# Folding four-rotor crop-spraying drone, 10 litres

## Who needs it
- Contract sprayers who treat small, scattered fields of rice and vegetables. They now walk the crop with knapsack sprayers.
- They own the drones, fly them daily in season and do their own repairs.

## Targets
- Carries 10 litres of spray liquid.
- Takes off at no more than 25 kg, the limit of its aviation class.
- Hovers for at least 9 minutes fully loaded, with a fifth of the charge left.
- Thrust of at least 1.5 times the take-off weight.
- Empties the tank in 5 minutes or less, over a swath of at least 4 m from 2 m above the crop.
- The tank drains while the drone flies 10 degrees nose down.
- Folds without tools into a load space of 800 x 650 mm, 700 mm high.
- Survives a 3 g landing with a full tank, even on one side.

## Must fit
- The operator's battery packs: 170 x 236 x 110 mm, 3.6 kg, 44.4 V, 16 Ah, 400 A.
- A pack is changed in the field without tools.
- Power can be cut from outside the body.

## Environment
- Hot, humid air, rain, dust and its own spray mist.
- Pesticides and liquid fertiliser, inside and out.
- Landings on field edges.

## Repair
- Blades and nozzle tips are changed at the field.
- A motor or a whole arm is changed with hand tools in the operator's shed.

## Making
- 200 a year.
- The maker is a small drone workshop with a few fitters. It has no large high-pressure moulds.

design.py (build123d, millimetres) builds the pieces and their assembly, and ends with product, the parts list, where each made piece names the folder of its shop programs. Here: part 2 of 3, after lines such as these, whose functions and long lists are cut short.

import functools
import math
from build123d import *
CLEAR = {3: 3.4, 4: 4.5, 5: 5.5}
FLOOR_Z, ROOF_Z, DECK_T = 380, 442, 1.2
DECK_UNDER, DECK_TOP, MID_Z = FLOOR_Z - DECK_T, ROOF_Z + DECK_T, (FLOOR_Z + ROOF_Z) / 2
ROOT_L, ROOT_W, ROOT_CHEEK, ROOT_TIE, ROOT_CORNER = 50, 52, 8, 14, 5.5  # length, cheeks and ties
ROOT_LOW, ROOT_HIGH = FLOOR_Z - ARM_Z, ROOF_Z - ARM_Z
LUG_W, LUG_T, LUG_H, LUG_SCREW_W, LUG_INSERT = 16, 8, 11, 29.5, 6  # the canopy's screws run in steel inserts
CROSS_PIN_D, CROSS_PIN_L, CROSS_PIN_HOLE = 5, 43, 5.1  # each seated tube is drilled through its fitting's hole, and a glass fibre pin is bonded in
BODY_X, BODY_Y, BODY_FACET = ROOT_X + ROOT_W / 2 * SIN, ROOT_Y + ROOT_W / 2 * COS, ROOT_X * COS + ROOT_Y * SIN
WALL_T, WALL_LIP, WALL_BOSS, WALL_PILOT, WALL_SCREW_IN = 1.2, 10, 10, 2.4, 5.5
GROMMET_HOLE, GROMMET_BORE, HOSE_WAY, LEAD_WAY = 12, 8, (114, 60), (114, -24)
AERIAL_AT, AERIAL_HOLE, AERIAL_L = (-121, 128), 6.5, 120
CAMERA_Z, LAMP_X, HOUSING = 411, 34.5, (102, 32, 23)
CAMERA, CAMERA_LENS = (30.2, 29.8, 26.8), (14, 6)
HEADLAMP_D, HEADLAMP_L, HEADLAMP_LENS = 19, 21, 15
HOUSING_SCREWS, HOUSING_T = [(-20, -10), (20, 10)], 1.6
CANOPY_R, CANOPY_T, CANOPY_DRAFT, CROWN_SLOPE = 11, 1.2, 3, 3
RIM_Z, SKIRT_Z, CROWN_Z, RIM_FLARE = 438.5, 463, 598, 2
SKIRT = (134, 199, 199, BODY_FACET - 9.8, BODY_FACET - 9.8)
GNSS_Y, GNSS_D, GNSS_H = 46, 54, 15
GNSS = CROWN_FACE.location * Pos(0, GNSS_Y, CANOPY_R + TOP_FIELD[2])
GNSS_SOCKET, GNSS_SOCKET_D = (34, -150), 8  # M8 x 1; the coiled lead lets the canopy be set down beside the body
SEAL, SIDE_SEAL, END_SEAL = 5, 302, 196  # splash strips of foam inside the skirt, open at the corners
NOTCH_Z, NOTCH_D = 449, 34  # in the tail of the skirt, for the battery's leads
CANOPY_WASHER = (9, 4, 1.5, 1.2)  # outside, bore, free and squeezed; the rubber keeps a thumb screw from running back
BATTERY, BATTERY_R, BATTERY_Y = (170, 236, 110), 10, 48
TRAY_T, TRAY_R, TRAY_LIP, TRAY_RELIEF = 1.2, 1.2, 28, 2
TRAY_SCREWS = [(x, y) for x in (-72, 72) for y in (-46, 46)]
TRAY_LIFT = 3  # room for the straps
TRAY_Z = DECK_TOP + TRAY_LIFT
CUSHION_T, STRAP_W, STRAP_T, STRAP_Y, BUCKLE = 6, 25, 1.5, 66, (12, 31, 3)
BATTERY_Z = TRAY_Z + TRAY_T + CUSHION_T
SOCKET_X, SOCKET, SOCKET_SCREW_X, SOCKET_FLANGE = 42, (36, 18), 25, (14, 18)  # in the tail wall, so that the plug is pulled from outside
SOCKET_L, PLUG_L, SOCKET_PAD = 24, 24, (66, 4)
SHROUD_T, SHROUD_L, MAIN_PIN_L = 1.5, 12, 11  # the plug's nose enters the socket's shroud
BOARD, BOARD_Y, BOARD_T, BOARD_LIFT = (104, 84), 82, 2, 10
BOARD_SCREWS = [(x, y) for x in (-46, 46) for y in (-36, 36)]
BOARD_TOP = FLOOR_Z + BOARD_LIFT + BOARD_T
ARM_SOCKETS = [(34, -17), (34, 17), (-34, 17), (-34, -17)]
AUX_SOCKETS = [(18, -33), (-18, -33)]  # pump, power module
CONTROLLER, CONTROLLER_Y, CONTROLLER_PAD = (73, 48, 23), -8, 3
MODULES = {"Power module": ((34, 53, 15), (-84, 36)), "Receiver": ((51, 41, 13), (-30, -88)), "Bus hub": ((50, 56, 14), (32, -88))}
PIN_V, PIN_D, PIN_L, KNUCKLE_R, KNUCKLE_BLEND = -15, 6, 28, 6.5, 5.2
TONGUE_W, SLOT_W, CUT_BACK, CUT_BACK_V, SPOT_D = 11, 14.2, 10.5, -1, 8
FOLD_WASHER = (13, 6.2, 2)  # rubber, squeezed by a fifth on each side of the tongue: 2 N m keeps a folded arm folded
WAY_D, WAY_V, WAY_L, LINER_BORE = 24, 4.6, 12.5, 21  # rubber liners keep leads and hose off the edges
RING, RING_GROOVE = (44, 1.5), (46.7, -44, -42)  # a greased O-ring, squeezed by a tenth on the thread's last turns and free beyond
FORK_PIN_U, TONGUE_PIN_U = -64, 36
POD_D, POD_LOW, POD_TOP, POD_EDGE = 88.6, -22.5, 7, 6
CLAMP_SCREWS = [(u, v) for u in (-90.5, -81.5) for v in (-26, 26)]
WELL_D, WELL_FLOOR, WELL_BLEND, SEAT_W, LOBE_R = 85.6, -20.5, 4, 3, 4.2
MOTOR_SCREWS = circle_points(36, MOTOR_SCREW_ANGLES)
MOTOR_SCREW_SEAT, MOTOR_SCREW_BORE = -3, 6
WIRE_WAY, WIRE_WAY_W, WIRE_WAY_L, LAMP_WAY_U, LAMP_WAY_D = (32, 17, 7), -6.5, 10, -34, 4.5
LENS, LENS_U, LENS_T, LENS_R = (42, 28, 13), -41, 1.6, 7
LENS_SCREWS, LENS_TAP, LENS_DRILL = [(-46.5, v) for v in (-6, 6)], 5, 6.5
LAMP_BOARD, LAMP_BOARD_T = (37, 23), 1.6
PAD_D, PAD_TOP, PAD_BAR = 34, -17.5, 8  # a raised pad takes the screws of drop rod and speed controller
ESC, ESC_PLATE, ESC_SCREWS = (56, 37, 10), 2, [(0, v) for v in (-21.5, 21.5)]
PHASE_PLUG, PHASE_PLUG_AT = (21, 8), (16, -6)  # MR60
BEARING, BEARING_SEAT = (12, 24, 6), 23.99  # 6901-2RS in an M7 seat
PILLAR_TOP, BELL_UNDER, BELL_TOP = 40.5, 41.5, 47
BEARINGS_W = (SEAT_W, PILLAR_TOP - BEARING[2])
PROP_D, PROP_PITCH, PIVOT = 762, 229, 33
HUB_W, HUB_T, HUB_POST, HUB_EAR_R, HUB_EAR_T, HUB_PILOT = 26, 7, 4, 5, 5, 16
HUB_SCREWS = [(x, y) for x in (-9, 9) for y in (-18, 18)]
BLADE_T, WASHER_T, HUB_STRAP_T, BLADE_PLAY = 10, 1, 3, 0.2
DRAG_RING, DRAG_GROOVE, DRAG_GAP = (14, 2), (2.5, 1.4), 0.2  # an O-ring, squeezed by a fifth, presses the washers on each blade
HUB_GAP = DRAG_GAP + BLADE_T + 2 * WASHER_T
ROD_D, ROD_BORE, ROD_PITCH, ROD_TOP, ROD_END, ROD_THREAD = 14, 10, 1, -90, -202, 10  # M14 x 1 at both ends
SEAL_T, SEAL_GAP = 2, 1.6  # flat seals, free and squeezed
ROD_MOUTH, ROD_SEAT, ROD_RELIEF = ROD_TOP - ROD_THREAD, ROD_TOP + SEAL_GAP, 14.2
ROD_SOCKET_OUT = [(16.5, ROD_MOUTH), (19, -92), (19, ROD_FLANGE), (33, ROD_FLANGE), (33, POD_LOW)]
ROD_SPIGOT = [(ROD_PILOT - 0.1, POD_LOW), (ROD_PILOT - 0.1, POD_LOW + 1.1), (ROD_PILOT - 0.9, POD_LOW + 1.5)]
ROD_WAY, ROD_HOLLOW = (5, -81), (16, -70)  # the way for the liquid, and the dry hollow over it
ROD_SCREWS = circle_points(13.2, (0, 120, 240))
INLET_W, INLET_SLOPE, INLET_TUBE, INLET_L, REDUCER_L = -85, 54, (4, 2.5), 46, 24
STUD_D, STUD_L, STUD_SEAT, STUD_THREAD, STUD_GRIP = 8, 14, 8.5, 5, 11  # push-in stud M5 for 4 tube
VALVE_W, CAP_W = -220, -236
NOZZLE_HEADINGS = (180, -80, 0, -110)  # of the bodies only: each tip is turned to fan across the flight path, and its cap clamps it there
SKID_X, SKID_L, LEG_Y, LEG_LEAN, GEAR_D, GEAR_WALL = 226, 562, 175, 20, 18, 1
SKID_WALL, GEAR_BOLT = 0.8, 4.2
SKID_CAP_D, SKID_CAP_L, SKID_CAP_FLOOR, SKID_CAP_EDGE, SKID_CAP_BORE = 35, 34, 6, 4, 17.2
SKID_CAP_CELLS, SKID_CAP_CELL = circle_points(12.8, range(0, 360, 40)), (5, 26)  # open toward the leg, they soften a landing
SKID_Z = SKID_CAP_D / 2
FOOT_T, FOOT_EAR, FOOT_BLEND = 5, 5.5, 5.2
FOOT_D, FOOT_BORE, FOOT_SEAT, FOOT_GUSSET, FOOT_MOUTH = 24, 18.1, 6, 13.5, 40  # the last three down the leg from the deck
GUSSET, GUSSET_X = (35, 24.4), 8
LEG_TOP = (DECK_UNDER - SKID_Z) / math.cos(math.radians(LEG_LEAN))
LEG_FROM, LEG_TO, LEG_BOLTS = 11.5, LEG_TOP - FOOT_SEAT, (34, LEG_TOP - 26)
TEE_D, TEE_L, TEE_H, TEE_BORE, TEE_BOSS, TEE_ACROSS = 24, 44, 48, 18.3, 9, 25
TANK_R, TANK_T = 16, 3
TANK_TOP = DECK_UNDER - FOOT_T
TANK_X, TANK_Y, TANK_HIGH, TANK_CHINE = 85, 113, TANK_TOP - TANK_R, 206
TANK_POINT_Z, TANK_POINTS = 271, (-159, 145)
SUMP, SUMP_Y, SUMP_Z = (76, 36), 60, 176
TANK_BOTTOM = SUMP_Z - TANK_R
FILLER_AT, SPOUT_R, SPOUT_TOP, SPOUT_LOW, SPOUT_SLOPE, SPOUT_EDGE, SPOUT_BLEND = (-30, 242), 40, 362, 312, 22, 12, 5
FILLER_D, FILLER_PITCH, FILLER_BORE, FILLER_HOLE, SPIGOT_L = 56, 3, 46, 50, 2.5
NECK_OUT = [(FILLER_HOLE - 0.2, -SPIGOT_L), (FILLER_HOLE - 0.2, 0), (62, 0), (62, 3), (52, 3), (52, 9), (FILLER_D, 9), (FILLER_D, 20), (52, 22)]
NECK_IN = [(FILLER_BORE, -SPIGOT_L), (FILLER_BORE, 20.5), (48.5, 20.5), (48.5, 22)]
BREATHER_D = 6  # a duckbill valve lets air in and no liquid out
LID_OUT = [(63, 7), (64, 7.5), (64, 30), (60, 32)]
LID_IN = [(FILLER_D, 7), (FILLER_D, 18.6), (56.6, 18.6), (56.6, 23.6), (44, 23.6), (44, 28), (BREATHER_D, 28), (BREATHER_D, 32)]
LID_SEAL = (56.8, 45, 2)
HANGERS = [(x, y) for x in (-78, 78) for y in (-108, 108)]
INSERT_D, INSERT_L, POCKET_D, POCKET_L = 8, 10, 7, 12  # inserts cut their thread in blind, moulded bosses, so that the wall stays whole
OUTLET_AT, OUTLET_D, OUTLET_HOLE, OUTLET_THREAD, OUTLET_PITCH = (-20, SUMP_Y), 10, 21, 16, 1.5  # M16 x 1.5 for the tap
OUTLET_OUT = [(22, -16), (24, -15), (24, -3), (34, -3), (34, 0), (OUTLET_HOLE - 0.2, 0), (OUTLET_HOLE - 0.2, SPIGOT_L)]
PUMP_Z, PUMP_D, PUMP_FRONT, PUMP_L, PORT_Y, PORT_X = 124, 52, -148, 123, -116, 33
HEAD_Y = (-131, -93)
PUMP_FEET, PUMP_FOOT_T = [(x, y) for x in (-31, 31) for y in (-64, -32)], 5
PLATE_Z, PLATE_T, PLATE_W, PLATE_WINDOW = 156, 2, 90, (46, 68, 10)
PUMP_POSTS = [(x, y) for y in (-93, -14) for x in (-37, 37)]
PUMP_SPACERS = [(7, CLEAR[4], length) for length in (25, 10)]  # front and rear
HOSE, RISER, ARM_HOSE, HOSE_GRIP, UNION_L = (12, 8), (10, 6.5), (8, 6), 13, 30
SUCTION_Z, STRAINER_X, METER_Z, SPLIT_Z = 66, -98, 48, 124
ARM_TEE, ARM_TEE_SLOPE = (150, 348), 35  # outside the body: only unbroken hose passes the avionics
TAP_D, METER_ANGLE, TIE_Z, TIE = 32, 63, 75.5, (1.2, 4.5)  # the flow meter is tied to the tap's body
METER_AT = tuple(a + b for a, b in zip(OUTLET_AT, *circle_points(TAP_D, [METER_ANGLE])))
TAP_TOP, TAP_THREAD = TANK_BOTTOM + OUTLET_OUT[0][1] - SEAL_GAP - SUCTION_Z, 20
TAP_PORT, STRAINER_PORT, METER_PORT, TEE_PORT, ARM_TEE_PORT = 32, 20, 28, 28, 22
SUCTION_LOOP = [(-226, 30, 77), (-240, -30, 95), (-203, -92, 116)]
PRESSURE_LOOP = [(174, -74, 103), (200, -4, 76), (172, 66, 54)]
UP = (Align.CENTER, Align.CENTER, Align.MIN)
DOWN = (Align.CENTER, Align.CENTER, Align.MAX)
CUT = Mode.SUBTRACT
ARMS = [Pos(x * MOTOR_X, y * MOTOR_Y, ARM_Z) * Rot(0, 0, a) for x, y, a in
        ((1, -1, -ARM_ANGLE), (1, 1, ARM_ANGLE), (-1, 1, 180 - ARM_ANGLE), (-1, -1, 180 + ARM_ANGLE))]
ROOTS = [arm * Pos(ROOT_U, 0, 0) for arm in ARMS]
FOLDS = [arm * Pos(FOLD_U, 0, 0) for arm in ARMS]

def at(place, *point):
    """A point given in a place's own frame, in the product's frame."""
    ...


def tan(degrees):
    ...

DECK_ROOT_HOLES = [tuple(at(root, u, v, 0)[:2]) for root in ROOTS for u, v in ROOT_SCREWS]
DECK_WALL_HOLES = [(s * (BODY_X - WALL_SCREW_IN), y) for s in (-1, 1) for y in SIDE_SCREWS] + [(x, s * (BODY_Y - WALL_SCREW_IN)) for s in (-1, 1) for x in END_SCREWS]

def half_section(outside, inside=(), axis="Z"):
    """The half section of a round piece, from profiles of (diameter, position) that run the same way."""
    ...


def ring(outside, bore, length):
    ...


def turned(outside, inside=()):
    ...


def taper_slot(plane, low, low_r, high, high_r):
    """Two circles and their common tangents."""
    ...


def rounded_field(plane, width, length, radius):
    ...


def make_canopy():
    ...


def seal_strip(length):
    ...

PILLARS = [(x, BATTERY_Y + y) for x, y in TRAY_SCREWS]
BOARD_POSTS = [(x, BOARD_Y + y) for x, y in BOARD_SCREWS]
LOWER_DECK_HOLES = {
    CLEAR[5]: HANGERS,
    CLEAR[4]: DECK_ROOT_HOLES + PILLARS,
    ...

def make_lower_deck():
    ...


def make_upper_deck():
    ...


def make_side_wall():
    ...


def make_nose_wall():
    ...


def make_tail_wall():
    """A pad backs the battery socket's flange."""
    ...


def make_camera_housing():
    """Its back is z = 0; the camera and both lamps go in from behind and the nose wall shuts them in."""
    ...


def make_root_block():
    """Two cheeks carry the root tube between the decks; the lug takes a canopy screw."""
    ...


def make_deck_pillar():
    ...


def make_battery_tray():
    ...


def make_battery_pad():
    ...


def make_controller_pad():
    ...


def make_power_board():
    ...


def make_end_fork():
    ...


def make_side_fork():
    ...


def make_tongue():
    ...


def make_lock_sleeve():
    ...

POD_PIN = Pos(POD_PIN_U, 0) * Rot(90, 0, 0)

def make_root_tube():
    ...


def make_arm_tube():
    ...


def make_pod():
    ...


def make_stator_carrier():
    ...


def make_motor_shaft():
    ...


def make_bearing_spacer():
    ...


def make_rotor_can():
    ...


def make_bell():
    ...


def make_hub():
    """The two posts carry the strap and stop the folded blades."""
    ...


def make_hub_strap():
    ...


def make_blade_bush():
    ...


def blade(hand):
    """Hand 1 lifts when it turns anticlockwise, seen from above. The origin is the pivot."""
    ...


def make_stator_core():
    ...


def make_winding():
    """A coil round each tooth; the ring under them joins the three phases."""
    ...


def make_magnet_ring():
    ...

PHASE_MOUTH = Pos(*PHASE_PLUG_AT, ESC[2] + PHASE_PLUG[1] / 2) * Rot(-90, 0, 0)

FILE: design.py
def make_speed_controller():
    """Potted on a heat plate with two ears; two capacitors and the motor's keyed socket lie on top."""
    with BuildPart() as esc:
        extrude(rounded_field(Plane.XY, *ESC[:2], 4), ESC[2])
        with BuildSketch():
            SlotCenterPoint((0, 0), ESC_SCREWS[-1], PAD_BAR)
        extrude(amount=ESC_PLATE)
        with Locations(*ESC_SCREWS):
            Hole(CLEAR[3] / 2)
        with Locations(*[Pos(-13, s * 13, ESC[2] + 4) * Rot(0, 90, 0) for s in (-1, 1)]):
            Cylinder(5, 26)
        with Locations(PHASE_MOUTH):
            Box(*PHASE_PLUG, 12, align=DOWN)
            with GridLocations(PHASE_PLUG[0] / 3.5, 0, 3, 1):
                Cylinder(1.75, 7, align=DOWN, mode=CUT)
    return esc.part


def make_phase_plug():
    with BuildPart() as part:
        with BuildSketch() as outline:
            Rectangle(*PHASE_PLUG)
            fillet(outline.vertices().group_by(Axis.X)[-1], 3)
        extrude(amount=12)
        with GridLocations(PHASE_PLUG[0] / 3.5, 0, 3, 1):
            Cylinder(1.75, 6, align=DOWN)
    return part.part


def lens_body(inset):
    with BuildPart() as body:
        with BuildSketch():
            RectangleRounded(LENS[0] - 2 * inset, LENS[1] - 2 * inset, LENS_R - inset)
        extrude(amount=LENS[2] - inset, taper=5)
        fillet(body.faces().sort_by(Axis.Z)[-1].edges(), 3.5 - inset)
    return body.part


LENS_BOSSES = [(u - LENS_U, v) for u, v in LENS_SCREWS]
LENS_SEAT = 4


def make_lamp_lens():
    """A cup whose rim lies on the pod; two hollow bosses press the lamp board down."""
    with BuildPart() as lens:
        add(lens_body(0))
        add(lens_body(LENS_T), mode=CUT)
        with Locations(*[(x, y, LAMP_BOARD_T) for x, y in LENS_BOSSES]):
            Cone(4.1, 4.4, LENS[2] - LAMP_BOARD_T - 1, align=UP)
        with Locations(*[(x, y, LENS_SEAT) for x, y in LENS_BOSSES]):
            Cone(2.9, 3.1, LENS[2] - LENS_SEAT, align=UP, mode=CUT)
            Hole(CLEAR[3] / 2)
    return lens.part


def make_lamp_board():
    with BuildPart() as board:
        extrude(rounded_field(Plane.XY, *LAMP_BOARD, 5), LAMP_BOARD_T)
        with Locations(*LENS_BOSSES):
            Hole(1.6)
        with Locations((LAMP_WAY_U - LENS_U, 0)):
            Hole(2)
    return board.part


INLET = Pos(0, 0, INLET_W) * Rot(0, -INLET_SLOPE, 0)


def make_rod_socket():
    """The stud feeds a short bore over the rod's seal; a solid floor keeps the liquid out of the stem."""
    with BuildPart() as socket:
        revolve(half_section(ROD_SOCKET_OUT + ROD_SPIGOT), Axis.Z)
        revolve(half_section([(ROD_D, ROD_MOUTH), (ROD_D, ROD_TOP), (ROD_RELIEF, ROD_TOP), (ROD_RELIEF, ROD_SEAT), (ROD_WAY[0], ROD_SEAT), ROD_WAY]), Axis.Z, mode=CUT)
        revolve(half_section([ROD_HOLLOW, (ROD_HOLLOW[0], ROD_SPIGOT[-1][1])]), Axis.Z, mode=CUT)
        with Locations(*ROD_SCREWS):
            Hole(CLEAR[3] / 2)
        with Locations(INLET):
            add(turned([(4.2, 0), (4.2, 2), (5, 2), (5, STUD_SEAT), (STUD_D + 0.5, STUD_SEAT), (STUD_D + 0.5, 20)]), mode=CUT)
    return socket.part


ROD_OUT = [(ROD_D - 1.4, 0), (ROD_D, 0.7), (ROD_D, ROD_TOP - ROD_END - 0.7), (ROD_D - 1.4, ROD_TOP - ROD_END)]


def make_drop_rod():
    return turned(ROD_OUT, [(ROD_BORE, 0), (ROD_BORE, ROD_TOP - ROD_END)])


def make_inlet_stud():
    """With its own gasket under the shoulder."""
    (d, bore), stop = INLET_TUBE, STUD_L - STUD_GRIP
    return turned([(5, -STUD_THREAD), (5, 0), (STUD_D, 0), (STUD_D, STUD_L - 2.5), (6, STUD_L - 2.5), (6, STUD_L - 1), (STUD_D, STUD_L - 1), (STUD_D, STUD_L)],
                  [(bore, -STUD_THREAD), (bore, stop), (d, stop), (d, STUD_L)])


def make_reducer():
    d, bore = INLET_TUBE
    return turned([(7, 0), (8, 2), (8, 12), (10.5, 14), (10.5, REDUCER_L)], [(d, 0), (d, 10), (bore, 10), (bore, 14), (8, 14), (8, REDUCER_L)])


def make_nozzle_body():
    """With a diaphragm valve on its side, which stops the drip."""
    top = ROD_END + ROD_THREAD
    with BuildPart() as body:
        revolve(half_section([(16, CAP_W - 10), (16, CAP_W), (18, CAP_W + 2), (18, ROD_END - 4), (19.5, ROD_END - 3), (19.5, top - 1), (17, top)]), Axis.Z)
        with Locations(Pos(0, 0, VALVE_W) * Rot(0, 90, 0)):
            add(turned([(17, 0), (20, 12), (20, 15), (25, 15), (25, 27), (21, 30), (13, 31), (12, 39), (9, 40)]))
        revolve(half_section([(6, CAP_W - 10), (6, ROD_END - SEAL_GAP), (ROD_D, ROD_END - SEAL_GAP), (ROD_D, top)]), Axis.Z, mode=CUT)
    return body.part


def make_nozzle_cap():
    """A winged nut, which clamps the tip's flange against the body."""
    with BuildPart() as cap:
        revolve(half_section([(15, -19), (21, -16), (24, -12), (24, -1), (22, 0)]), Axis.Z)
        with BuildSketch(Plane.YZ):
            with Locations((0, -8)):
                RectangleRounded(33, 14, 4)
        extrude(amount=2.5, both=True)
        revolve(half_section([(12.2, -19), (12.2, -12), (16, -12), (16, 0)]), Axis.Z, mode=CUT)
    return cap.part


def make_nozzle_tip():
    """Its 110 degree fan lies along the slit, and two flats turn it."""
    with BuildPart() as tip:
        revolve(half_section([(7, -27), (11, -25), (12, -19), (12, -12), (15, -12), (15, -10)], [(1.2, -27), (1.2, -24), (6, -20), (6, -10)]), Axis.Z)
        with Locations((0, 0, -27)):
            Box(12, 1, 3, mode=CUT)
        with Locations((0, -6.5, -24), (0, 6.5, -24)):
            Box(12, 4, 8, mode=CUT)
    return tip.part


# ---------------------------------------------------------------- landing gear
def make_leg():
    with BuildPart() as leg:
        with Locations((0, 0, LEG_FROM)):
            add(ring(GEAR_D, GEAR_D - 2 * GEAR_WALL, LEG_TO - LEG_FROM))
        with Locations(Pos(0, 0, LEG_BOLTS[0]) * Rot(0, 90, 0), Pos(0, 0, LEG_BOLTS[1]) * Rot(90, 0, 0)):
            Hole(GEAR_BOLT / 2)
    return leg.part


FOOT_X = SKID_X - (DECK_UNDER - SKID_Z) * tan(LEG_LEAN)
LEAN = Rot(0, -LEG_LEAN, 0)


def foot_holes(hand):
    """The four screws of the root block and the tank's hanger, from the top of the leg's axis."""
    *screws, hanger = [Vector(x - FOOT_X, hand * (y - LEG_Y)) for x, y in DECK_ROOT_HOLES + HANGERS if x > 0 and y > 0]
    return screws, hanger


def gusset_outline():
    with BuildSketch() as sketch:
        with Locations((GUSSET_X, 0)):
            SlotOverall(*GUSSET)
    return sketch.sketch


def foot_outline(hand):
    screws, hanger = foot_holes(hand)
    with BuildSketch() as sketch:
        for screw in screws:
            add(taper_slot(Plane.XY, Vector(GUSSET_X, 0), GUSSET[0] / 2 + 0.5, screw, FOOT_EAR))
        add(taper_slot(Plane.XY, Vector(GUSSET_X, 0), GUSSET[1] / 2, hanger, FOOT_EAR + 1))
        offset(amount=FOOT_BLEND)
        offset(amount=-FOOT_BLEND)
    return sketch.sketch


def foot(hand):
    """Hand 1 stands at the right rear and the left front. The top face is z = 0."""
    screws, hanger = foot_holes(hand)
    with BuildPart() as part:
        extrude(gusset_outline(), -FOOT_MOUTH)
        split(bisect_by=Plane(LEAN).offset(-FOOT_GUSSET), keep=Keep.TOP)
        extrude(foot_outline(hand), FOOT_T, dir=(0, 0, -1))
        with Locations(LEAN * Pos(0, 0, -FOOT_MOUTH)):
            Cylinder(FOOT_D / 2, FOOT_MOUTH - FOOT_GUSSET, align=UP)
            add(turned([(FOOT_BORE + 1, 0), (FOOT_BORE, 0.5), (FOOT_BORE, FOOT_MOUTH - FOOT_SEAT)]), mode=CUT)
        with Locations(LEAN * Pos(0, 0, LEG_BOLTS[1] - LEG_TOP) * Rot(90, 0, 0)):
            Hole(GEAR_BOLT / 2)
        with Locations(*screws):
            Hole(CLEAR[4] / 2)
        with Locations(hanger):
            Hole(CLEAR[5] / 2)
    return part.part


def make_right_foot():
    return foot(1)


def make_left_foot():
    return foot(-1)


def make_skid():
    with BuildPart() as skid:
        with BuildSketch(Plane.XZ):
            Circle(GEAR_D / 2)
            Circle(GEAR_D / 2 - SKID_WALL, mode=CUT)
        extrude(amount=SKID_L / 2, both=True)
        with Locations(*[Pos(0, y, 0) * Rot(0, 90, 0) for y in (-LEG_Y, LEG_Y)]):
            Hole(GEAR_BOLT / 2)
    return skid.part


def tee_cores():
    """The three drafted bores of a tee: the leg's, and the skid's from each end."""
    wider = lambda length: TEE_BORE / 2 + length * tan(0.6)
    leg = Solid.make_cone(TEE_BORE / 2, wider(TEE_H - LEG_FROM), TEE_H - LEG_FROM, Plane.XY.offset(LEG_FROM))
    return [leg] + [Solid.make_cone(TEE_BORE / 2, wider(TEE_L / 2), TEE_L / 2, Plane((0, 0, 0), x_dir=(0, 0, -1), z_dir=(0, s, 0))) for s in (1, -1)]


def tee_body():
    with BuildPart() as body:
        Cylinder(TEE_D / 2, TEE_L, rotation=(90, 0, 0))
        Cylinder(TEE_D / 2 - 0.2, TEE_H, rotation=(0, 0, 90), align=UP)
        with Locations(*[Pos(0, 0, s) * Rot(0, a, 0) for s in (0, LEG_BOLTS[0]) for a in (-90, 90)]):
            Cone(TEE_BOSS / 2 + 0.5, TEE_BOSS / 2, TEE_ACROSS / 2, align=UP)
    return body.part


def make_skid_tee():
    with BuildPart() as tee:
        add(tee_body())
        add(tee_cores(), mode=CUT)
        with Locations(*[Pos(0, 0, s) * Rot(0, 90, 0) for s in (0, LEG_BOLTS[0])]):
            Hole(GEAR_BOLT / 2)
    return tee.part


def make_skid_cap():
    with BuildPart() as cap:
        Cylinder(SKID_CAP_D / 2, SKID_CAP_L, align=UP)
        fillet(cap.edges().filter_by(GeomType.CIRCLE), SKID_CAP_EDGE)
        revolve(half_section([(SKID_CAP_BORE, SKID_CAP_FLOOR), (SKID_CAP_BORE, SKID_CAP_L - 1), (GEAR_D + 1.6, SKID_CAP_L)]), Axis.Z, mode=CUT)
        revolve(half_section([(16, 0), (13, 1.5)]), Axis.Z, mode=CUT)
        with Locations(*[(x, y, SKID_CAP_L) for x, y in SKID_CAP_CELLS]):
            Hole(SKID_CAP_CELL[0] / 2, SKID_CAP_CELL[1])
    return cap.part


# ---------------------------------------------------------------- tank and pump
@functools.cache
def tank_body(inset):
    """A box with a funnel floor and a four-facet point at each end; the filler spout runs out under the tail."""
    x, y = FILLER_AT
    with BuildPart() as spout:
        with BuildSketch(Plane.XY.offset(SPOUT_TOP - inset)):
            with Locations((x, y - 70)):
                SlotCenterToCenter(140, 2 * (SPOUT_R - inset), rotation=90)
        extrude(amount=-150)
        split(bisect_by=Plane((x, y + SPOUT_R, SPOUT_LOW), z_dir=(0, -tan(SPOUT_SLOPE), 1)).offset(inset), keep=Keep.TOP)
        fillet([e for face in spout.faces().filter_by(GeomType.PLANE) if abs(face.normal_at().Z) > 0.5 for e in face.edges()], SPOUT_EDGE - inset)
    corners = ((1, -1), (1, 1), (-1, 1), (-1, -1))
    top, chine = ([(sx * TANK_X, sy * TANK_Y, z) for sx, sy in corners] for z in (TANK_HIGH, TANK_CHINE))
    sump = [(sx * SUMP[0] / 2, SUMP_Y + sy * SUMP[1] / 2, SUMP_Z) for sx, sy in corners]
    facets = [top, sump[::-1], *[(sump[k - 1], sump[k], chine[k], chine[k - 1]) for k in range(4)], *[(chine[k - 1], chine[k], top[k], top[k - 1]) for k in (1, 3)]]
    for k, point in zip((0, 2), TANK_POINTS):
        base = (chine[k - 1], chine[k], top[k], top[k - 1])
        facets += [(base[n - 1], base[n], (0, point, TANK_POINT_Z)) for n in range(4)]
    with BuildPart() as body:
        add(Solid(Shell([Face(Wire.make_polygon(facet)) for facet in facets])))
        offset(amount=TANK_R - inset, kind=Kind.ARC)
        plain = Compound(body.edges() + spout.edges())
        add(spout.part)
        fillet([e for e in body.edges() if plain.distance_to(e.center()) > 1e-4], SPOUT_BLEND + inset)
    return body.part


# Each insert's face, with z pointing out of the tank
HANGER_SEATS = [Pos(x, y, TANK_TOP) for x, y in HANGERS]
POST_SEATS = [Pos(x, y, PLATE_Z + PLATE_T + PUMP_SPACERS[n // 2][2]) * Rot(180, 0, 0) for n, (x, y) in enumerate(PUMP_POSTS)]


def insert_pocket(skin=0):
    """The mould's pin for an insert, or the boss that forms over it."""
    with BuildPart() as part:
        Cylinder(POCKET_D / 2 + skin, POCKET_L + skin, align=DOWN)
        if skin:
            fillet(part.edges().sort_by(Axis.Z)[0], skin)
    return part.part


def tank_insert(thread):
    return turned([(POCKET_D - 0.4, -INSERT_L), (INSERT_D, 1.5 - INSERT_L), (INSERT_D, 0)], [(thread, -INSERT_L), (thread, 0)])


def make_tank():
    with BuildPart() as liquid:
        add(tank_body(TANK_T))
        with Locations(*HANGER_SEATS, *POST_SEATS):
            add(insert_pocket(TANK_T), mode=CUT)
    with BuildPart() as tank:
        add(tank_body(0))
        add(liquid.part, mode=CUT)
        with Locations(*HANGER_SEATS, *POST_SEATS):
            add(insert_pocket(), mode=CUT)
        with Locations((*OUTLET_AT, TANK_BOTTOM)):
            Cylinder(OUTLET_HOLE / 2, 4 * TANK_T, mode=CUT)
        with Locations((*FILLER_AT, SPOUT_TOP)):
            Cylinder(FILLER_HOLE / 2, 4 * TANK_T, mode=CUT)
    return tank.part


def make_filler_neck():
    return turned(NECK_OUT, NECK_IN)


def make_filler_cap():
    return turned(LID_OUT, LID_IN)


def make_cap_seal():
    return ring(*LID_SEAL)


def make_breather_valve():
    floor, top = LID_IN[-2][1], LID_IN[-1][1]
    return turned([(2, floor - 8), (BREATHER_D, floor - 1.5), (7.2, floor - 0.8), (7.2, floor), (BREATHER_D, floor), (BREATHER_D, top), (9, top), (9, top + 1)], [(0.6, floor - 8), (3, floor - 2), (3, top + 1)])


def make_filler_sieve():
    with BuildPart() as sieve:
        revolve(half_section([(36, -34), (44, 20.5), (48, 20.5), (48, 21.8)], [(0, -33), (34, -33), (42, 21.8)]), Axis.Z)
        with Locations((0, 0, -33)), GridLocations(6, 6, 4, 4):
            Box(4, 4, 3, mode=CUT)
    return sieve.part


def make_outlet_boss():
    return turned(OUTLET_OUT, [(OUTLET_THREAD, OUTLET_OUT[0][1]), (OUTLET_THREAD, SPIGOT_L)])


def make_front_spacer():
    return ring(*PUMP_SPACERS[0])


def make_rear_spacer():
    return ring(*PUMP_SPACERS[1])


def pump_plate_outline():
    with BuildSketch() as sketch:
        (x, front), (_, rear) = PUMP_POSTS[1::2]
        with Locations((0, (front + rear) / 2)):
            RectangleRounded(PLATE_W, rear - front + PLATE_W - 2 * x, PLATE_W / 2 - x)
            RectangleRounded(*PLATE_WINDOW, mode=CUT)
        with Locations(*PUMP_POSTS, *PUMP_FEET):
            Circle(CLEAR[4] / 2, mode=CUT)
    return sketch.sketch


def make_pump_plate():
    with BuildPart() as plate:
        extrude(pump_plate_outline(), PLATE_T)
    return plate.part


ALONG_Y = Rot(-90, 0, 0)


def make_pump_motor():
    back = PUMP_FRONT + PUMP_L
    with BuildPart() as motor:
        with Locations(ALONG_Y):
            add(turned([(PUMP_D, HEAD_Y[1]), (PUMP_D, back - 3), (PUMP_D - 6, back)]))
        with BuildSketch(Plane.XY.offset(PLATE_Z - PUMP_Z)):
            with Locations((0, (PUMP_FEET[0][1] + PUMP_FEET[1][1]) / 2)):
                RectangleRounded(76, 46, 6)
            with Locations(*PUMP_FEET):
                Circle(CLEAR[4] / 2, mode=CUT)
        extrude(amount=-PUMP_FOOT_T)
        with Locations((0, (PUMP_FEET[0][1] + PUMP_FEET[1][1]) / 2, PUMP_D / 2)):
            Box(24, 40, 7)
        with Locations(ALONG_Y):
            add(turned([(40, HEAD_Y[1]), (40, -80), (8.1, -80), (8.1, -73), (27, -73), (27, -39), (8.1, -39), (8.1, -30)]), mode=CUT)
    return motor.part


def make_pump_rotor():
    """Magnet rotor, shaft and the wobble plate that works the diaphragm."""
    with BuildPart() as rotor:
        with Locations(ALONG_Y):
            add(turned([(8, -87), (8, -72.8), (26, -72.8), (26, -39.2), (8, -39.2), (8, -31)]))
        with Locations(Pos(0, -87, 0) * Rot(-86, 0, 0)):
            Cylinder(17, 5)
    return rotor.part


def make_pump_head():
    """Valve block with a port on each side and the pressure switch in front, under four screws."""
    with BuildPart() as head:
        extrude(rounded_field(Plane.XZ.offset(-HEAD_Y[1]), PUMP_D, PUMP_D, 10), HEAD_Y[1] - HEAD_Y[0])
        with BuildSketch(Plane.XZ.offset(-HEAD_Y[0])):
            with Locations((0, -7)):
                RectangleRounded(44, 44, 5)
        extrude(amount=HEAD_Y[0] - PUMP_FRONT)
        chamfer(head.faces().sort_by(Axis.Y)[0].edges(), 2)
        with Locations(Pos(0, PUMP_FRONT, -6) * ALONG_Y):
            Cylinder(5, 2, align=UP, mode=CUT)
            Cylinder(3, 2, align=UP)
        with Locations(Pos(0, PUMP_FRONT, -7) * Rot(90, 0, 0)), GridLocations(30, 30, 2, 2):
            add(turned([(5.5, 0), (5.5, 1), (3.6, 1.8)]))
        with Locations(Pos(0, PORT_Y, 0) * Rot(0, 90, 0)):
            Cylinder(11, 2 * PORT_X)
            Cylinder(4, 2 * PORT_X, mode=CUT)
        with Locations(*[Pos(s * PORT_X, PORT_Y, 0) * Rot(0, s * 90, 0) for s in (-1, 1)]):
            Cylinder(7, 10, align=DOWN, mode=CUT)
        with Locations(Pos(0, PORT_Y, 0) * ALONG_Y):
            Cylinder(17, 14, mode=CUT)
    return head.part


def make_pump_union():
    with BuildPart() as union:
        revolve(half_section([(14, -8), (14, 0), (16, 0), (16, UNION_L - 1), (14.5, UNION_L)]), Axis.Z)
        with BuildSketch(Plane.XY.offset(6)):
            RegularPolygon(9.5, 6, major_radius=False)
        extrude(amount=10)
        revolve(half_section([(HOSE[1], -8), (HOSE[1], UNION_L - HOSE_GRIP), (HOSE[0], UNION_L - HOSE_GRIP), (HOSE[0], UNION_L)]), Axis.Z, mode=CUT)
    return union.part


def push_in(ports, body=None):
    """A push-in fitting. Each port is (direction, length, hose) and all meet at the origin."""
    with BuildPart() as fitting:
        if body:
            add(body)
        for direction, length, (d, bore) in ports:
            with Locations(Plane((0, 0, 0), z_dir=direction)):
                add(turned([(d + 2, -bore / 2 - 2), (d + 2, length - HOSE_GRIP - 2), (d + 6, length - HOSE_GRIP), (d + 6, length - 3), (d + 3, length - 3), (d + 3, length - 1.5), (d + 5, length - 1.5), (d + 5, length)]))
        for direction, length, (d, bore) in ports:
            with Locations(Plane((0, 0, 0), z_dir=direction)):
                add(turned([(bore, -2), (bore, length - HOSE_GRIP), (d, length - HOSE_GRIP), (d, length)]), mode=CUT)
    return fitting.part


def make_shut_off_tap():
    """An angle ball tap with a wing handle. Its swivel stud screws into the outlet, on a flat seal, so that it shuts the tank off from the strainer."""
    top, end = TAP_TOP, TAP_TOP + TAP_THREAD
    with BuildPart() as tap:
        add(push_in([((-1, 0, 0), TAP_PORT, HOSE)], turned([(26, -16), (TAP_D, -13), (TAP_D, 14), (20, 18), (20, 28), (27, 30), (27, 50), (22, 54), (22, top), (OUTLET_THREAD, top), (OUTLET_THREAD, end)])))
        with Locations(Pos(0, 0, 40) * Rot(90, 0, 0)):
            Cylinder(5, 19, align=UP)
            with Locations((0, 0, 17)):
                Box(5, 30, 8, align=UP)
        revolve(half_section([(OUTLET_D, -5), (OUTLET_D, end)]), Axis.Z, mode=CUT)
    return tap.part


def make_meter_tie():
    with BuildPart() as tie:
        with BuildSketch():
            SlotCenterToCenter(TAP_D, TAP_D + 2 * TIE[0])
            with Locations((0, TAP_D / 2 + 2)):
                Rectangle(7, 4)
            SlotCenterToCenter(TAP_D, TAP_D, mode=CUT)
        extrude(amount=TIE[1])
    return tie.part


def make_line_strainer():
    """The mesh comes out with the winged cap."""
    with BuildPart() as body:
        revolve(half_section([(20, -13), (24, -11), (24, 11), (10, 13), (10, 17)]), Axis.Z)
        with Locations((0, 0, 17)):
            Box(22, 5, 7, align=UP)
    return push_in([((s, 0, 0), STRAINER_PORT, HOSE) for s in (-1, 1)], body.part)


def make_flow_meter():
    """An angle flow meter whose outlet stem plugs into the tee above it."""
    top = SPLIT_Z - TEE_PORT + HOSE_GRIP - METER_Z
    with BuildPart() as meter:
        add(push_in([((1, 0, 0), METER_PORT, HOSE)], turned([(16, -11), (20, -9), (20, 14), (TAP_D, 16), (TAP_D, 40), (16, 44), (16, top - HOSE_GRIP), (HOSE[0], top - HOSE_GRIP), (HOSE[0], top)])))
        revolve(half_section([(9, -5), (9, 19), (24, 19), (24, 37), (HOSE[1], 40), (HOSE[1], top)]), Axis.Z, mode=CUT)
    return meter.part


def hose(size, corners):
    """A hose along a line of corners, each rounded as widely as its neighbours allow."""
    corners = [Vector(p) for p in corners]
    with BuildPart() as part:
        with BuildLine():
            here = corners[0]
            for a, b, c in zip(corners, corners[1:], corners[2:]):
                reach = min((b - a).length, (c - b).length) / 2 - 0.5
                enter, leave = b + (a - b).normalized() * reach, b + (c - b).normalized() * reach
                Line(here, enter)
                TangentArc(enter, leave, tangent=b - a)
                here = leave
            Line(here, corners[-1])
        with BuildSketch(Plane(corners[0], z_dir=corners[1] - corners[0])):
            Circle(size[0] / 2)
            Circle(size[1] / 2, mode=CUT)
        sweep()
    return part.part


UNION_X = PORT_X + UNION_L - HOSE_GRIP


def make_suction_hose():
    y = OUTLET_AT[1]
    return hose(HOSE, [(STRAINER_X - STRAINER_PORT + HOSE_GRIP, y, SUCTION_Z), (-165, y, SUCTION_Z), *SUCTION_LOOP, (-135, PORT_Y, PUMP_Z), (-UNION_X, PORT_Y, PUMP_Z)])


def make_pressure_hose():
    x, y = METER_AT
    return hose(HOSE, [(UNION_X, PORT_Y, PUMP_Z), (112, PORT_Y, PUMP_Z), *PRESSURE_LOOP, (95, y, METER_Z), (x + METER_PORT - HOSE_GRIP, y, METER_Z)])

def arm_tee_place(side):
    """Its run lies along y, and its branch, z, points down and outward."""
    return Pos(side * ARM_TEE[0], 0, ARM_TEE[1]) * Rot(0, side * (90 + ARM_TEE_SLOPE), 0)


def riser(side, corners):
    x, y = METER_AT
    start = x + side * (TEE_PORT - HOSE_GRIP)
    end = [at(arm_tee_place(side), 0, 0, ARM_TEE_PORT + out) for out in (18, -HOSE_GRIP)]
    return hose(RISER, [(start, y, SPLIT_Z), (start + side * 50, y, SPLIT_Z), *corners, *end])


# ---------------------------------------------------------------- other bought parts
def cap_screw(d, length, head=None):
    """ISO 4762, or ISO 7380 when the head's diameter and height are given."""
    with BuildPart() as screw:
        if head:
            top = [(head[0], 0), (head[0], 0.15 * head[1]), (0.88 * head[0], 0.45 * head[1]), (0.68 * head[0], 0.8 * head[1]), (0.45 * head[0], head[1])]
        else:
            across = {3: 5.5, 4: 7, 5: 8.5}[d]
            top = [(across, 0), (across, 0.9 * d), (across - 0.2 * d, d)]
        revolve(half_section([(0.77 * d, -length), (d, 0.12 * d - length), (d, 0), *top]), Axis.Z)
        with BuildSketch(Plane.XY.offset(top[-1][1])):
            RegularPolygon((2.5 if head else {3: 2.5, 4: 3, 5: 4}[d]) / 2, 6, major_radius=False)
        extrude(amount=-0.55 * top[-1][1], mode=CUT)
    return screw.part


def make_tapping_screw():
    with BuildPart() as screw:
        revolve(half_section([(0.6, -9.5), (2.9, -7.2), (2.9, 0), (5.5, 0), (5.5, 1.4), (3.6, 2.4)]), Axis.Z)
        with Locations(Pos(0, 0, 2.4), Pos(0, 0, 2.4) * Rot(0, 0, 90)):
            Box(2.8, 0.7, 2.6, mode=CUT)
    return screw.part


def make_thumb_screw():
    with BuildPart() as screw:
        revolve(half_section([(3.2, -10), (4, -9.5), (4, 0), (7, 0), (7, 2), (10, 2.5), (10, 6.5), (9, 7)]), Axis.Z)
        with PolarLocations(5.2, 12):
            Cylinder(0.6, 7, align=UP, mode=CUT)
    return screw.part


def hex_nut(d, across, hexagon, collar=0):
    with BuildPart() as nut:
        with BuildSketch():
            RegularPolygon(across / 2, 6, major_radius=False)
        extrude(amount=hexagon)
        if collar:
            revolve(half_section([(across - 0.4, hexagon), (across - 1.3, hexagon + collar)]), Axis.Z)
        Hole(d / 2)
    return nut.part


def dowel(d, length):
    return turned([(d - 1, 0), (d, 0.5), (d, length - 0.5), (d - 1, length)])


def o_ring(bore, cord):
    with BuildPart() as part:
        Torus((bore + cord) / 2, cord / 2)
    return part.part


def make_lamp_grommet():
    return turned([(LAMP_WAY_D, POD_LOW - WELL_FLOOR), (LAMP_WAY_D, 0), (7, 0), (7, 1.2)], [(2, POD_LOW - WELL_FLOOR), (2, 1.2)])


def make_satellite_socket():
    return turned([(GNSS_SOCKET_D, -9), (GNSS_SOCKET_D, 0), (12, 0), (12, 2), (GNSS_SOCKET_D, 2), (GNSS_SOCKET_D, 10)])


def make_satellite_plug():
    return turned([(10.5, 2), (10.5, 13), (9, 13), (9, 24), (5, 30)], [(GNSS_SOCKET_D, 2), (GNSS_SOCKET_D, 10), (0, 10)])


def make_grommet():
    hole, top = GROMMET_HOLE, DECK_T + 2
    return turned([(hole, -2), (hole + 1.6, -1), (hole + 1.6, 0), (hole, 0), (hole, DECK_T), (hole + 4, DECK_T), (hole + 4, top - 1), (hole + 2, top)], [(GROMMET_BORE, -2), (GROMMET_BORE, top)])


def make_aerial():
    return turned([(5, -AERIAL_L), (7.5, 2 - AERIAL_L), (9, -34), (11, -32), (11, 0), (AERIAL_HOLE, 0), (AERIAL_HOLE, 10)])


def module(size, radius=4, ports=()):
    """A boxed unit with a recessed socket for each lead: (x, y) on its edge."""
    with BuildPart() as box:
        extrude(rounded_field(Plane.XY, *size[:2], radius), size[2])
        chamfer(box.faces().sort_by(Axis.Z)[-1].edges(), 1)
        if ports:
            with Locations(*[(x, y, size[2] / 2) for x, y in ports]):
                Box(8, 8, 5, mode=CUT)
    return box.part


def make_battery():
    with BuildPart() as pack:
        Box(*BATTERY, align=UP)
        fillet(pack.edges(), BATTERY_R)
    return pack.part


def make_battery_strap():
    high = BATTERY[2] + CUSHION_T + TRAY_T
    with BuildPart() as strap:
        with BuildSketch(Plane.XZ) as loop:
            Rectangle(BATTERY[0], high, align=(Align.CENTER, Align.MIN))
            fillet(loop.vertices().group_by(Axis.Y)[-1], BATTERY_R)
            fillet(loop.vertices().group_by(Axis.Y)[0], 3)
            inside = loop.face()
            offset(amount=STRAP_T)
            add(inside, mode=CUT)
        extrude(amount=STRAP_W / 2, both=True)
        # the tail turns back through the buckle and sticks to itself
        with Locations((0, 0, high + STRAP_T)):
            Box(110, STRAP_W, STRAP_T, align=UP)
        with Locations((-55, 0, high + STRAP_T)):
            Box(*BUCKLE, align=UP)
    return strap.part


def keyed_outline(size, corner=0):
    """Of a two-pole connector: one end is round."""
    with BuildSketch() as outline:
        Rectangle(*size)
        if corner:
            fillet(outline.vertices().group_by(Axis.X)[0], corner)
        fillet(outline.vertices().group_by(Axis.X)[-1], size[1] / 2 - 0.5)
    return outline.sketch


def poles(size, z=0):
    return [(s * size[0] / 4.4, 0, z) for s in (-1, 1)]


def socket(size, high):
    with BuildPart() as part:
        extrude(keyed_outline(size, 0.5), high)
        with Locations(*poles(size, high)):
            Cylinder(size[1] / 4, high / 2, align=DOWN, mode=CUT)
    return part.part


def plug(size, high, pins):
    with BuildPart() as part:
        extrude(keyed_outline(size), high)
        with Locations(*poles(size)):
            Cylinder(size[1] / 4, pins, align=DOWN)
    return part.part


def shroud_outline(play=0):
    return keyed_outline([side - 2 * (SHROUD_T + play) for side in SOCKET], 1.7)


def make_battery_socket():
    """The aircraft's half is dead while the plug is out. Its two pins stand in a shroud."""
    with BuildPart() as part:
        extrude(keyed_outline(SOCKET, 3.2), SOCKET_L)
        with BuildSketch(Plane.XY.offset(SOCKET_FLANGE[0])):
            SlotOverall(2 * SOCKET_SCREW_X + 12, SOCKET[1] + 3)
            with Locations((-SOCKET_SCREW_X, 0), (SOCKET_SCREW_X, 0)):
                Circle(1.5, mode=CUT)
        extrude(amount=SOCKET_FLANGE[1] - SOCKET_FLANGE[0])
        with BuildSketch(Plane.XY.offset(SOCKET_L)):
            add(shroud_outline())
        extrude(amount=-SHROUD_L, mode=CUT)
        with Locations(*poles(SOCKET, SOCKET_L - SHROUD_L)):
            Cylinder(SOCKET[1] / 4, MAIN_PIN_L, align=UP)
    return part.part


def make_battery_plug():
    """The battery's half is always live. Its two contacts are sleeves, sunk in its nose."""
    with BuildPart() as part:
        extrude(keyed_outline(SOCKET), PLUG_L)
        extrude(shroud_outline(0.1), -SHROUD_L)
        with Locations(*poles(SOCKET, -SHROUD_L)):
            Cylinder(SOCKET[1] / 4, SHROUD_L, align=UP, mode=CUT)
    return part.part


def make_camera():
    with BuildPart() as camera:
        extrude(rounded_field(Plane.XY, *CAMERA[:2], 2), CAMERA[2] - CAMERA_LENS[1])
        revolve(half_section([(CAMERA_LENS[0], 1), (CAMERA_LENS[0], CAMERA[2] - 0.5), (CAMERA_LENS[0] - 1, CAMERA[2])], [(0, CAMERA[2] - 1.5), (7, CAMERA[2] - 1.5), (11, CAMERA[2])]), Axis.Z)
    return camera.part


def make_headlamp():
    return turned([(HEADLAMP_D, 0), (HEADLAMP_D, HEADLAMP_L), (HEADLAMP_LENS, HEADLAMP_L), (HEADLAMP_LENS, HEADLAMP_L + 2), (11, HEADLAMP_L + 3.5), (5, HEADLAMP_L + 4.2)])


def make_satellite_unit():
    return turned([(GNSS_D - 4, -GNSS_H), (GNSS_D, 2 - GNSS_H), (GNSS_D, -2), (GNSS_D - 4, 0)], [(0, -8), (4, -8), (4, 0)])


if __name__ == "__main__":
    FLIP, ALONG_X = Rot(180, 0, 0), Rot(0, 90, 0)
    ROTORS = [Pos(arm.position) for arm in ARMS]
    HANDS = (1, -1, 1, -1)
    HUB_W0 = BELL_TOP + HUB_T
    PIVOTS = [rotor * Rot(0, 0, a) * Pos(PIVOT, 0, HUB_W0) for rotor in ROTORS for a in (0, 180)]
    SIDES = [Rot(0, 0, a) * Pos(SKID_X, 0, SKID_Z) * Rot(0, -LEG_LEAN, 0) for a in (0, 180)]
    LEGS = [side * Pos(0, y, 0) for side in SIDES for y in (-LEG_Y, LEG_Y)]
    NOSE = Pos(0, -BODY_Y, CAMERA_Z) * Rot(90, 0, 0)
    LAMPS = [arm * Pos(LENS_U, 0, POD_LOW) * FLIP for arm in ARMS]
    NOZZLES = [rotor * Rot(0, 0, a) for rotor, a in zip(ROTORS, NOZZLE_HEADINGS)]
    FILLER, PUMP, TRAY = Pos(*FILLER_AT, SPOUT_TOP), Pos(0, 0, PUMP_Z), Pos(0, BATTERY_Y, TRAY_Z)
    POWER = Pos(0, BOARD_Y, BOARD_TOP)
    TUBE_FROM, SEAL_Z = STUD_SEAT + STUD_L - STUD_GRIP, ROOF_Z + DECK_T / 2
    SKIRT_OUT = CANOPY_R - CANOPY_T + (SKIRT_Z - SEAL_Z) * tan(CANOPY_DRAFT)
    XT60, XT30 = (16, 8.2), (10.2, 5.2)
    ARM_PLUGS = [POWER * Pos(x, y) for x, y in ARM_SOCKETS]
    AUX_PLUGS = [POWER * Pos(x, y) for x, y in AUX_SOCKETS]
    MAIN_SOCKET = Pos(SOCKET_X, BODY_Y - SOCKET_PAD[1] - SOCKET_FLANGE[1], MID_Z) * ALONG_Y
    END_STRIP = Pos(0, SKIRT[1] + SKIRT_OUT, SEAL_Z) * Rot(CANOPY_DRAFT, 0, 0)
    TAIL_SEALS = [(-END_SEAL / 2, SOCKET_X - NOTCH_D / 2), (SOCKET_X + NOTCH_D / 2, END_SEAL / 2)]
    THUMB_SEATS = [root * Pos(CANOPY_T + 0.7, 0, LUG_SCREW_W) * ALONG_X for root in ROOTS]

    side_wall, root_block, root_tube, arm_tube = make_side_wall(), make_root_block(), make_root_tube(), make_arm_tube()
    end_fork, side_fork, tongue, sleeve, lock_ring = make_end_fork(), make_side_fork(), make_tongue(), make_lock_sleeve(), o_ring(*RING)
    liner, drag_ring, lamp_grommet, rod_seal, inlet_stud = ring(WAY_D, LINER_BORE, WAY_L), o_ring(*DRAG_RING), make_lamp_grommet(), ring(12.8, 9, SEAL_T), make_inlet_stud()
    pod, carrier, shaft, spacer, can, bell = make_pod(), make_stator_carrier(), make_motor_shaft(), make_bearing_spacer(), make_rotor_can(), make_bell()
    core, winding, magnets, esc = make_stator_core(), make_winding(), make_magnet_ring(), make_speed_controller()
    hub, strap, bush, blades = make_hub(), make_hub_strap(), make_blade_bush(), {hand: blade(hand) for hand in (1, -1)}
    lens, lamp_board, rod_socket, rod, reducer = make_lamp_lens(), make_lamp_board(), make_rod_socket(), make_drop_rod(), make_reducer()
    nozzle, nozzle_cap, nozzle_tip, inlet_tube = make_nozzle_body(), make_nozzle_cap(), make_nozzle_tip(), ring(*INLET_TUBE, INLET_L - TUBE_FROM)
    fold_washer, phase_plug, lug_insert, canopy_washer = ring(*FOLD_WASHER), make_phase_plug(), ring(LUG_INSERT, 4, LUG_T), ring(*CANOPY_WASHER[:3])
    leg, right_foot, left_foot, skid, tee, skid_cap = make_leg(), make_right_foot(), make_left_foot(), make_skid(), make_skid_tee(), make_skid_cap()
    front_spacer, rear_spacer, union, grommet = make_front_spacer(), make_rear_spacer(), make_pump_union(), make_grommet()
    hanger_insert, post_insert = tank_insert(5), tank_insert(4)
    inner_ring, outer_ring = ring(15.8, BEARING[0], BEARING[2]), ring(BEARING[1], 15.9, BEARING[2])
    shim, shaft_washer, blade_washer = ring(15.6, 12.1, BELL_UNDER - PILLAR_TOP), ring(15, 5.3, 1.2), ring(22, 8.2, WASHER_T)
    pillar, tray_spacer, standoff = make_deck_pillar(), ring(12, 4.3, TRAY_LIFT), hex_nut(3, 5.5, BOARD_LIFT)
    m3 = {length: cap_screw(3, length) for length in (6, 8, 10)}
    m4 = {length: cap_screw(4, length) for length in (14, 20, 30, 35)}
    m5 = {length: cap_screw(5, length) for length in (10, 14, 22)}
    button = {length: cap_screw(4, length, (7.6, 2.2)) for length in (8, 12)}
    tapping, thumb, nut4 = make_tapping_screw(), make_thumb_screw(), hex_nut(4, 7, 3.2, 1.8)
    hinge_pin, cross_pin, root_pin = dowel(PIN_D, PIN_L), dowel(CROSS_PIN_D, CROSS_PIN_L), dowel(CROSS_PIN_D, 60)
    arm_tee = push_in([((0, 0, 1), ARM_TEE_PORT, RISER), ((0, 1, 0), ARM_TEE_PORT, ARM_HOSE), ((0, -1, 0), ARM_TEE_PORT, ARM_HOSE)])
    headlamp, battery_strap, side_seal = make_headlamp(), make_battery_strap(), seal_strip(SIDE_SEAL)
    arm_socket, arm_plug, aux_socket, aux_plug = socket(XT60, 14), plug(XT60, 12, 6), socket(XT30, 10), plug(XT30, 9, 4)
    link_hose = ring(*HOSE, OUTLET_AT[0] - TAP_PORT - STRAINER_X - STRAINER_PORT + 2 * HOSE_GRIP)

    assembly = Compound(children=[
        Pos(0, 0, DECK_UNDER) * make_lower_deck(),  # Lower deck-1
        Pos(0, 0, ROOF_Z) * make_upper_deck(),  # Upper deck-1
        *[Rot(0, 0, a) * Pos(0, BODY_X, MID_Z) * Rot(90, 0, 0) * side_wall for a in (-90, 90)],  # Side wall
        Rot(0, 0, 180) * Pos(0, BODY_Y, MID_Z) * Rot(90, 0, 0) * make_nose_wall(),  # Nose wall-1
        Pos(0, BODY_Y, MID_Z) * Rot(90, 0, 0) * make_tail_wall(),  # Tail wall-1
        *[Pos(x, y, z) * turn * tapping for z, turn in ((DECK_UNDER, FLIP), (DECK_TOP, Rot())) for x, y in DECK_WALL_HOLES],  # Wall screw
        NOSE * make_camera_housing(),  # Camera housing-1
        NOSE * make_camera(),  # Camera-1
        *[NOSE * Pos(x, 0) * headlamp for x in (-LAMP_X, LAMP_X)],  # Headlamp
        *[NOSE * Pos(x, y, -WALL_T) * FLIP * tapping for x, y in HOUSING_SCREWS],  # Housing screw
        Pos() * make_canopy(),  # Canopy-1
        *[Rot(0, 0, a) * Pos(0, SKIRT[0] + SKIRT_OUT, SEAL_Z) * Rot(CANOPY_DRAFT, 0, 0) * side_seal for a in (-90, 90)],  # Side seal
        Rot(0, 0, 180) * END_STRIP * seal_strip(END_SEAL),  # Nose seal-1
        END_STRIP * Pos(sum(TAIL_SEALS[0]) / 2, 0) * seal_strip(TAIL_SEALS[0][1] - TAIL_SEALS[0][0]),  # Long tail seal-1
        END_STRIP * Pos(sum(TAIL_SEALS[1]) / 2, 0) * seal_strip(TAIL_SEALS[1][1] - TAIL_SEALS[1][0]),  # Short tail seal-1
        *[seat * Pos(0, 0, CANOPY_WASHER[3]) * thumb for seat in THUMB_SEATS],  # Canopy screw
        *[seat * Pos(0, 0, CANOPY_WASHER[3] - CANOPY_WASHER[2]) * canopy_washer for seat in THUMB_SEATS],  # Canopy washer
        *[root * Pos(-LUG_T, 0, LUG_SCREW_W) * ALONG_X * lug_insert for root in ROOTS],  # Lug insert
        GNSS * Pos(0, 0, -CANOPY_T) * make_satellite_unit(),  # Satellite unit-1
        GNSS * button[8],  # Satellite screw-1
        Pos(*GNSS_SOCKET, DECK_TOP) * make_satellite_socket(),  # Satellite socket-1
        Pos(*GNSS_SOCKET, ROOF_Z) * FLIP * hex_nut(GNSS_SOCKET_D, 13, 4),  # Satellite nut-1
        Pos(*GNSS_SOCKET, DECK_TOP) * make_satellite_plug(),  # Satellite plug-1
        *[Pos(x, y, FLOOR_Z) * pillar for x, y in PILLARS],  # Deck pillar
        *[Pos(x, y, DECK_UNDER) * FLIP * button[8] for x, y in PILLARS],  # Pillar screw
        TRAY * make_battery_tray(),  # Battery tray-1
        TRAY * Pos(0, 0, TRAY_T) * make_battery_pad(),  # Battery pad-1
        *[Pos(x, y, DECK_TOP) * tray_spacer for x, y in PILLARS],  # Tray spacer
        *[TRAY * Pos(x, y, TRAY_T) * button[12] for x, y in TRAY_SCREWS],  # Tray screw
        Pos(0, BATTERY_Y, BATTERY_Z) * make_battery(),  # Battery-1
        *[TRAY * Pos(0, y) * battery_strap for y in (-STRAP_Y, STRAP_Y)],  # Battery strap
        MAIN_SOCKET * make_battery_socket(),  # Battery socket-1
        MAIN_SOCKET * Pos(0, 0, SOCKET_L) * make_battery_plug(),  # Battery plug-1
        *[Pos(SOCKET_X + x, BODY_Y, MID_Z) * ALONG_Y * m3[8] for x in (-SOCKET_SCREW_X, SOCKET_SCREW_X)],  # Socket screw
        POWER * Pos(0, 0, -BOARD_T) * make_power_board(),  # Power board-1
        *[Pos(x, y, FLOOR_Z) * standoff for x, y in BOARD_POSTS],  # Board spacer
        *[POWER * Pos(x, y) * m3[6] for x, y in BOARD_SCREWS],  # Board screw
        *[Pos(x, y, DECK_UNDER) * FLIP * m3[6] for x, y in BOARD_POSTS],  # Spacer screw
        *[place * arm_socket for place in ARM_PLUGS],  # Arm socket
        *[place * Pos(0, 0, 14) * arm_plug for place in ARM_PLUGS],  # Arm plug
        *[place * aux_socket for place in AUX_PLUGS],  # Branch socket
        *[place * Pos(0, 0, 10) * aux_plug for place in AUX_PLUGS],  # Branch plug
        Pos(0, CONTROLLER_Y, FLOOR_Z) * make_controller_pad(),  # Controller pad-1
        Pos(0, CONTROLLER_Y, FLOOR_Z + CONTROLLER_PAD) * module(CONTROLLER, 5, [(s * CONTROLLER[0] / 2, y) for s in (-1, 1) for y in (-14, 0, 14)]),  # Flight controller-1
        Pos(*MODULES["Power module"][1], FLOOR_Z) * module(MODULES["Power module"][0]),  # Power module-1
        Pos(*MODULES["Receiver"][1], FLOOR_Z) * module(MODULES["Receiver"][0]),  # Receiver-1
        Pos(*MODULES["Bus hub"][1], FLOOR_Z) * module(MODULES["Bus hub"][0], 4, [(x, y) for x in (-14, 0, 14) for y in (-28, 28)]),  # Bus hub-1
        Pos(*AERIAL_AT, DECK_UNDER) * make_aerial(),  # Aerial-1
        Pos(*AERIAL_AT, FLOOR_Z) * hex_nut(AERIAL_HOLE, 8, 2.5),  # Aerial nut-1
        *[Pos(x, y, DECK_UNDER) * grommet for x, y in LOWER_DECK_HOLES[GROMMET_HOLE]],  # Grommet
        *[root * root_block for root in ROOTS],  # Root block
        *[root * Pos(-ROOT_L / 2, 0, ROOT_LOW + 1) * root_pin for root in ROOTS],  # Root pin
        *[Pos(x, y, DECK_TOP) * button[8] for x, y in DECK_ROOT_HOLES],  # Upper root screw
        *[Pos(x, y, DECK_UNDER - FOOT_T) * FLIP * m4[14] for x, y in DECK_ROOT_HOLES],  # Lower root screw
        *[arm * root_tube for arm in ARMS],  # Root tube
        *[fold * end_fork for fold in FOLDS[::2]],  # End fork
        *[fold * side_fork for fold in FOLDS[1::2]],  # Side fork
        *[fold * tongue for fold in FOLDS],  # Tongue
        *[fold * Pos(0, PIN_V, -PIN_L / 2) * hinge_pin for fold in FOLDS],  # Hinge pin
        *[fold * Pos(0, PIN_V, s * (TONGUE_W + SLOT_W) / 4 - FOLD_WASHER[2] / 2) * fold_washer for fold in FOLDS for s in (-1, 1)],  # Fold washer
        *[fold * Pos(FORK_PIN_U, 0, -CROSS_PIN_L / 2) * cross_pin for fold in FOLDS],  # Fork pin
        *[fold * Pos(TONGUE_PIN_U, 0, -CROSS_PIN_L / 2) * cross_pin for fold in FOLDS],  # Tongue pin
        *[fold * ALONG_X * sleeve for fold in FOLDS],  # Lock sleeve
        *[fold * Pos(sum(RING_GROOVE[1:]) / 2, 0) * ALONG_X * lock_ring for fold in FOLDS],  # Lock ring
        *[fold * Pos(-WAY_L, WAY_V) * ALONG_X * liner for fold in FOLDS],  # Fork liner
        *[fold * Pos(0, WAY_V) * ALONG_X * liner for fold in FOLDS],  # Tongue liner
        *[arm * arm_tube for arm in ARMS],  # Arm tube
        *[arm * pod for arm in ARMS],  # Pod
        *[arm * POD_PIN * Pos(0, 0, -CROSS_PIN_L / 2) * cross_pin for arm in ARMS],  # Pod pin
        *[arm * Pos(u, v, POD_TOP) * m4[14] for arm in ARMS for u, v in CLAMP_SCREWS],  # Clamp screw
        *[arm * Pos(0, 0, PAD_TOP) * esc for arm in ARMS],  # Speed controller
        *[arm * Pos(u, v, PAD_TOP + ESC_PLATE) * m3[6] for arm in ARMS for u, v in ESC_SCREWS],  # Controller screw
        *[arm * Pos(0, 0, PAD_TOP) * PHASE_MOUTH * phase_plug for arm in ARMS],  # Phase plug
        *[arm * Pos(LAMP_WAY_U, 0, WELL_FLOOR) * lamp_grommet for arm in ARMS],  # Lamp grommet
        *[arm * carrier for arm in ARMS],  # Stator carrier
        *[arm * Pos(u, v, MOTOR_SCREW_SEAT) * FLIP * m3[10] for arm in ARMS for u, v in MOTOR_SCREWS],  # Motor screw
        *[arm * core for arm in ARMS],  # Stator core
        *[arm * winding for arm in ARMS],  # Winding
        *[arm * Pos(0, 0, w) * outer_ring for arm in ARMS for w in BEARINGS_W],  # Bearing outer ring
        *[arm * Pos(0, 0, w) * inner_ring for arm in ARMS for w in BEARINGS_W],  # Bearing inner ring
        *[rotor * Pos(0, 0, BEARINGS_W[0] + BEARING[2]) * spacer for rotor in ROTORS],  # Bearing spacer
        *[rotor * Pos(0, 0, BEARINGS_W[1] + BEARING[2]) * shim for rotor in ROTORS],  # Shim
        *[rotor * shaft for rotor in ROTORS],  # Motor shaft
        *[rotor * Pos(0, 0, SEAT_W) * FLIP * shaft_washer for rotor in ROTORS],  # Shaft washer
        *[rotor * Pos(0, 0, SEAT_W - 1.2) * FLIP * m5[10] for rotor in ROTORS],  # Shaft screw
        *[rotor * bell for rotor in ROTORS],  # Bell
        *[rotor * can for rotor in ROTORS],  # Rotor can
        *[rotor * magnets for rotor in ROTORS],  # Magnet ring
        *[rotor * Pos(0, 0, BELL_TOP) * hub for rotor in ROTORS],  # Hub
        *[rotor * Pos(x, y, BELL_TOP + HUB_EAR_T) * m3[10] for rotor in ROTORS for x, y in HUB_SCREWS],  # Hub screw
        *[rotor * Pos(0, 0, HUB_W0 + HUB_GAP) * strap for rotor in ROTORS],  # Hub strap
        *[pivot * bush for pivot in PIVOTS],  # Blade bush
        *[pivot * Pos(0, 0, (DRAG_GAP - DRAG_GROOVE[1]) / 2) * drag_ring for pivot in PIVOTS],  # Drag ring
        *[pivot * Pos(0, 0, w) * blade_washer for pivot in PIVOTS for w in (DRAG_GAP, HUB_GAP - WASHER_T)],  # Blade washer
        *[pivot * Pos(0, 0, HUB_GAP + HUB_STRAP_T) * m5[22] for pivot in PIVOTS],  # Blade bolt
        *[pivot * Pos(0, 0, (DRAG_GAP + HUB_GAP) / 2) * blades[1] for k, pivot in enumerate(PIVOTS) if HANDS[k // 2] > 0],  # Blade CCW
        *[pivot * Pos(0, 0, (DRAG_GAP + HUB_GAP) / 2) * blades[-1] for k, pivot in enumerate(PIVOTS) if HANDS[k // 2] < 0],  # Blade CW
        *[lamp * lamp_board for lamp in LAMPS],  # Lamp board
        *[lamp * lens for lamp in LAMPS],  # Lamp lens
        *[lamp * Pos(x, y, LENS_SEAT) * m3[8] for lamp in LAMPS for x, y in LENS_BOSSES],  # Lens screw
        *[arm * rod_socket for arm in ARMS],  # Rod socket
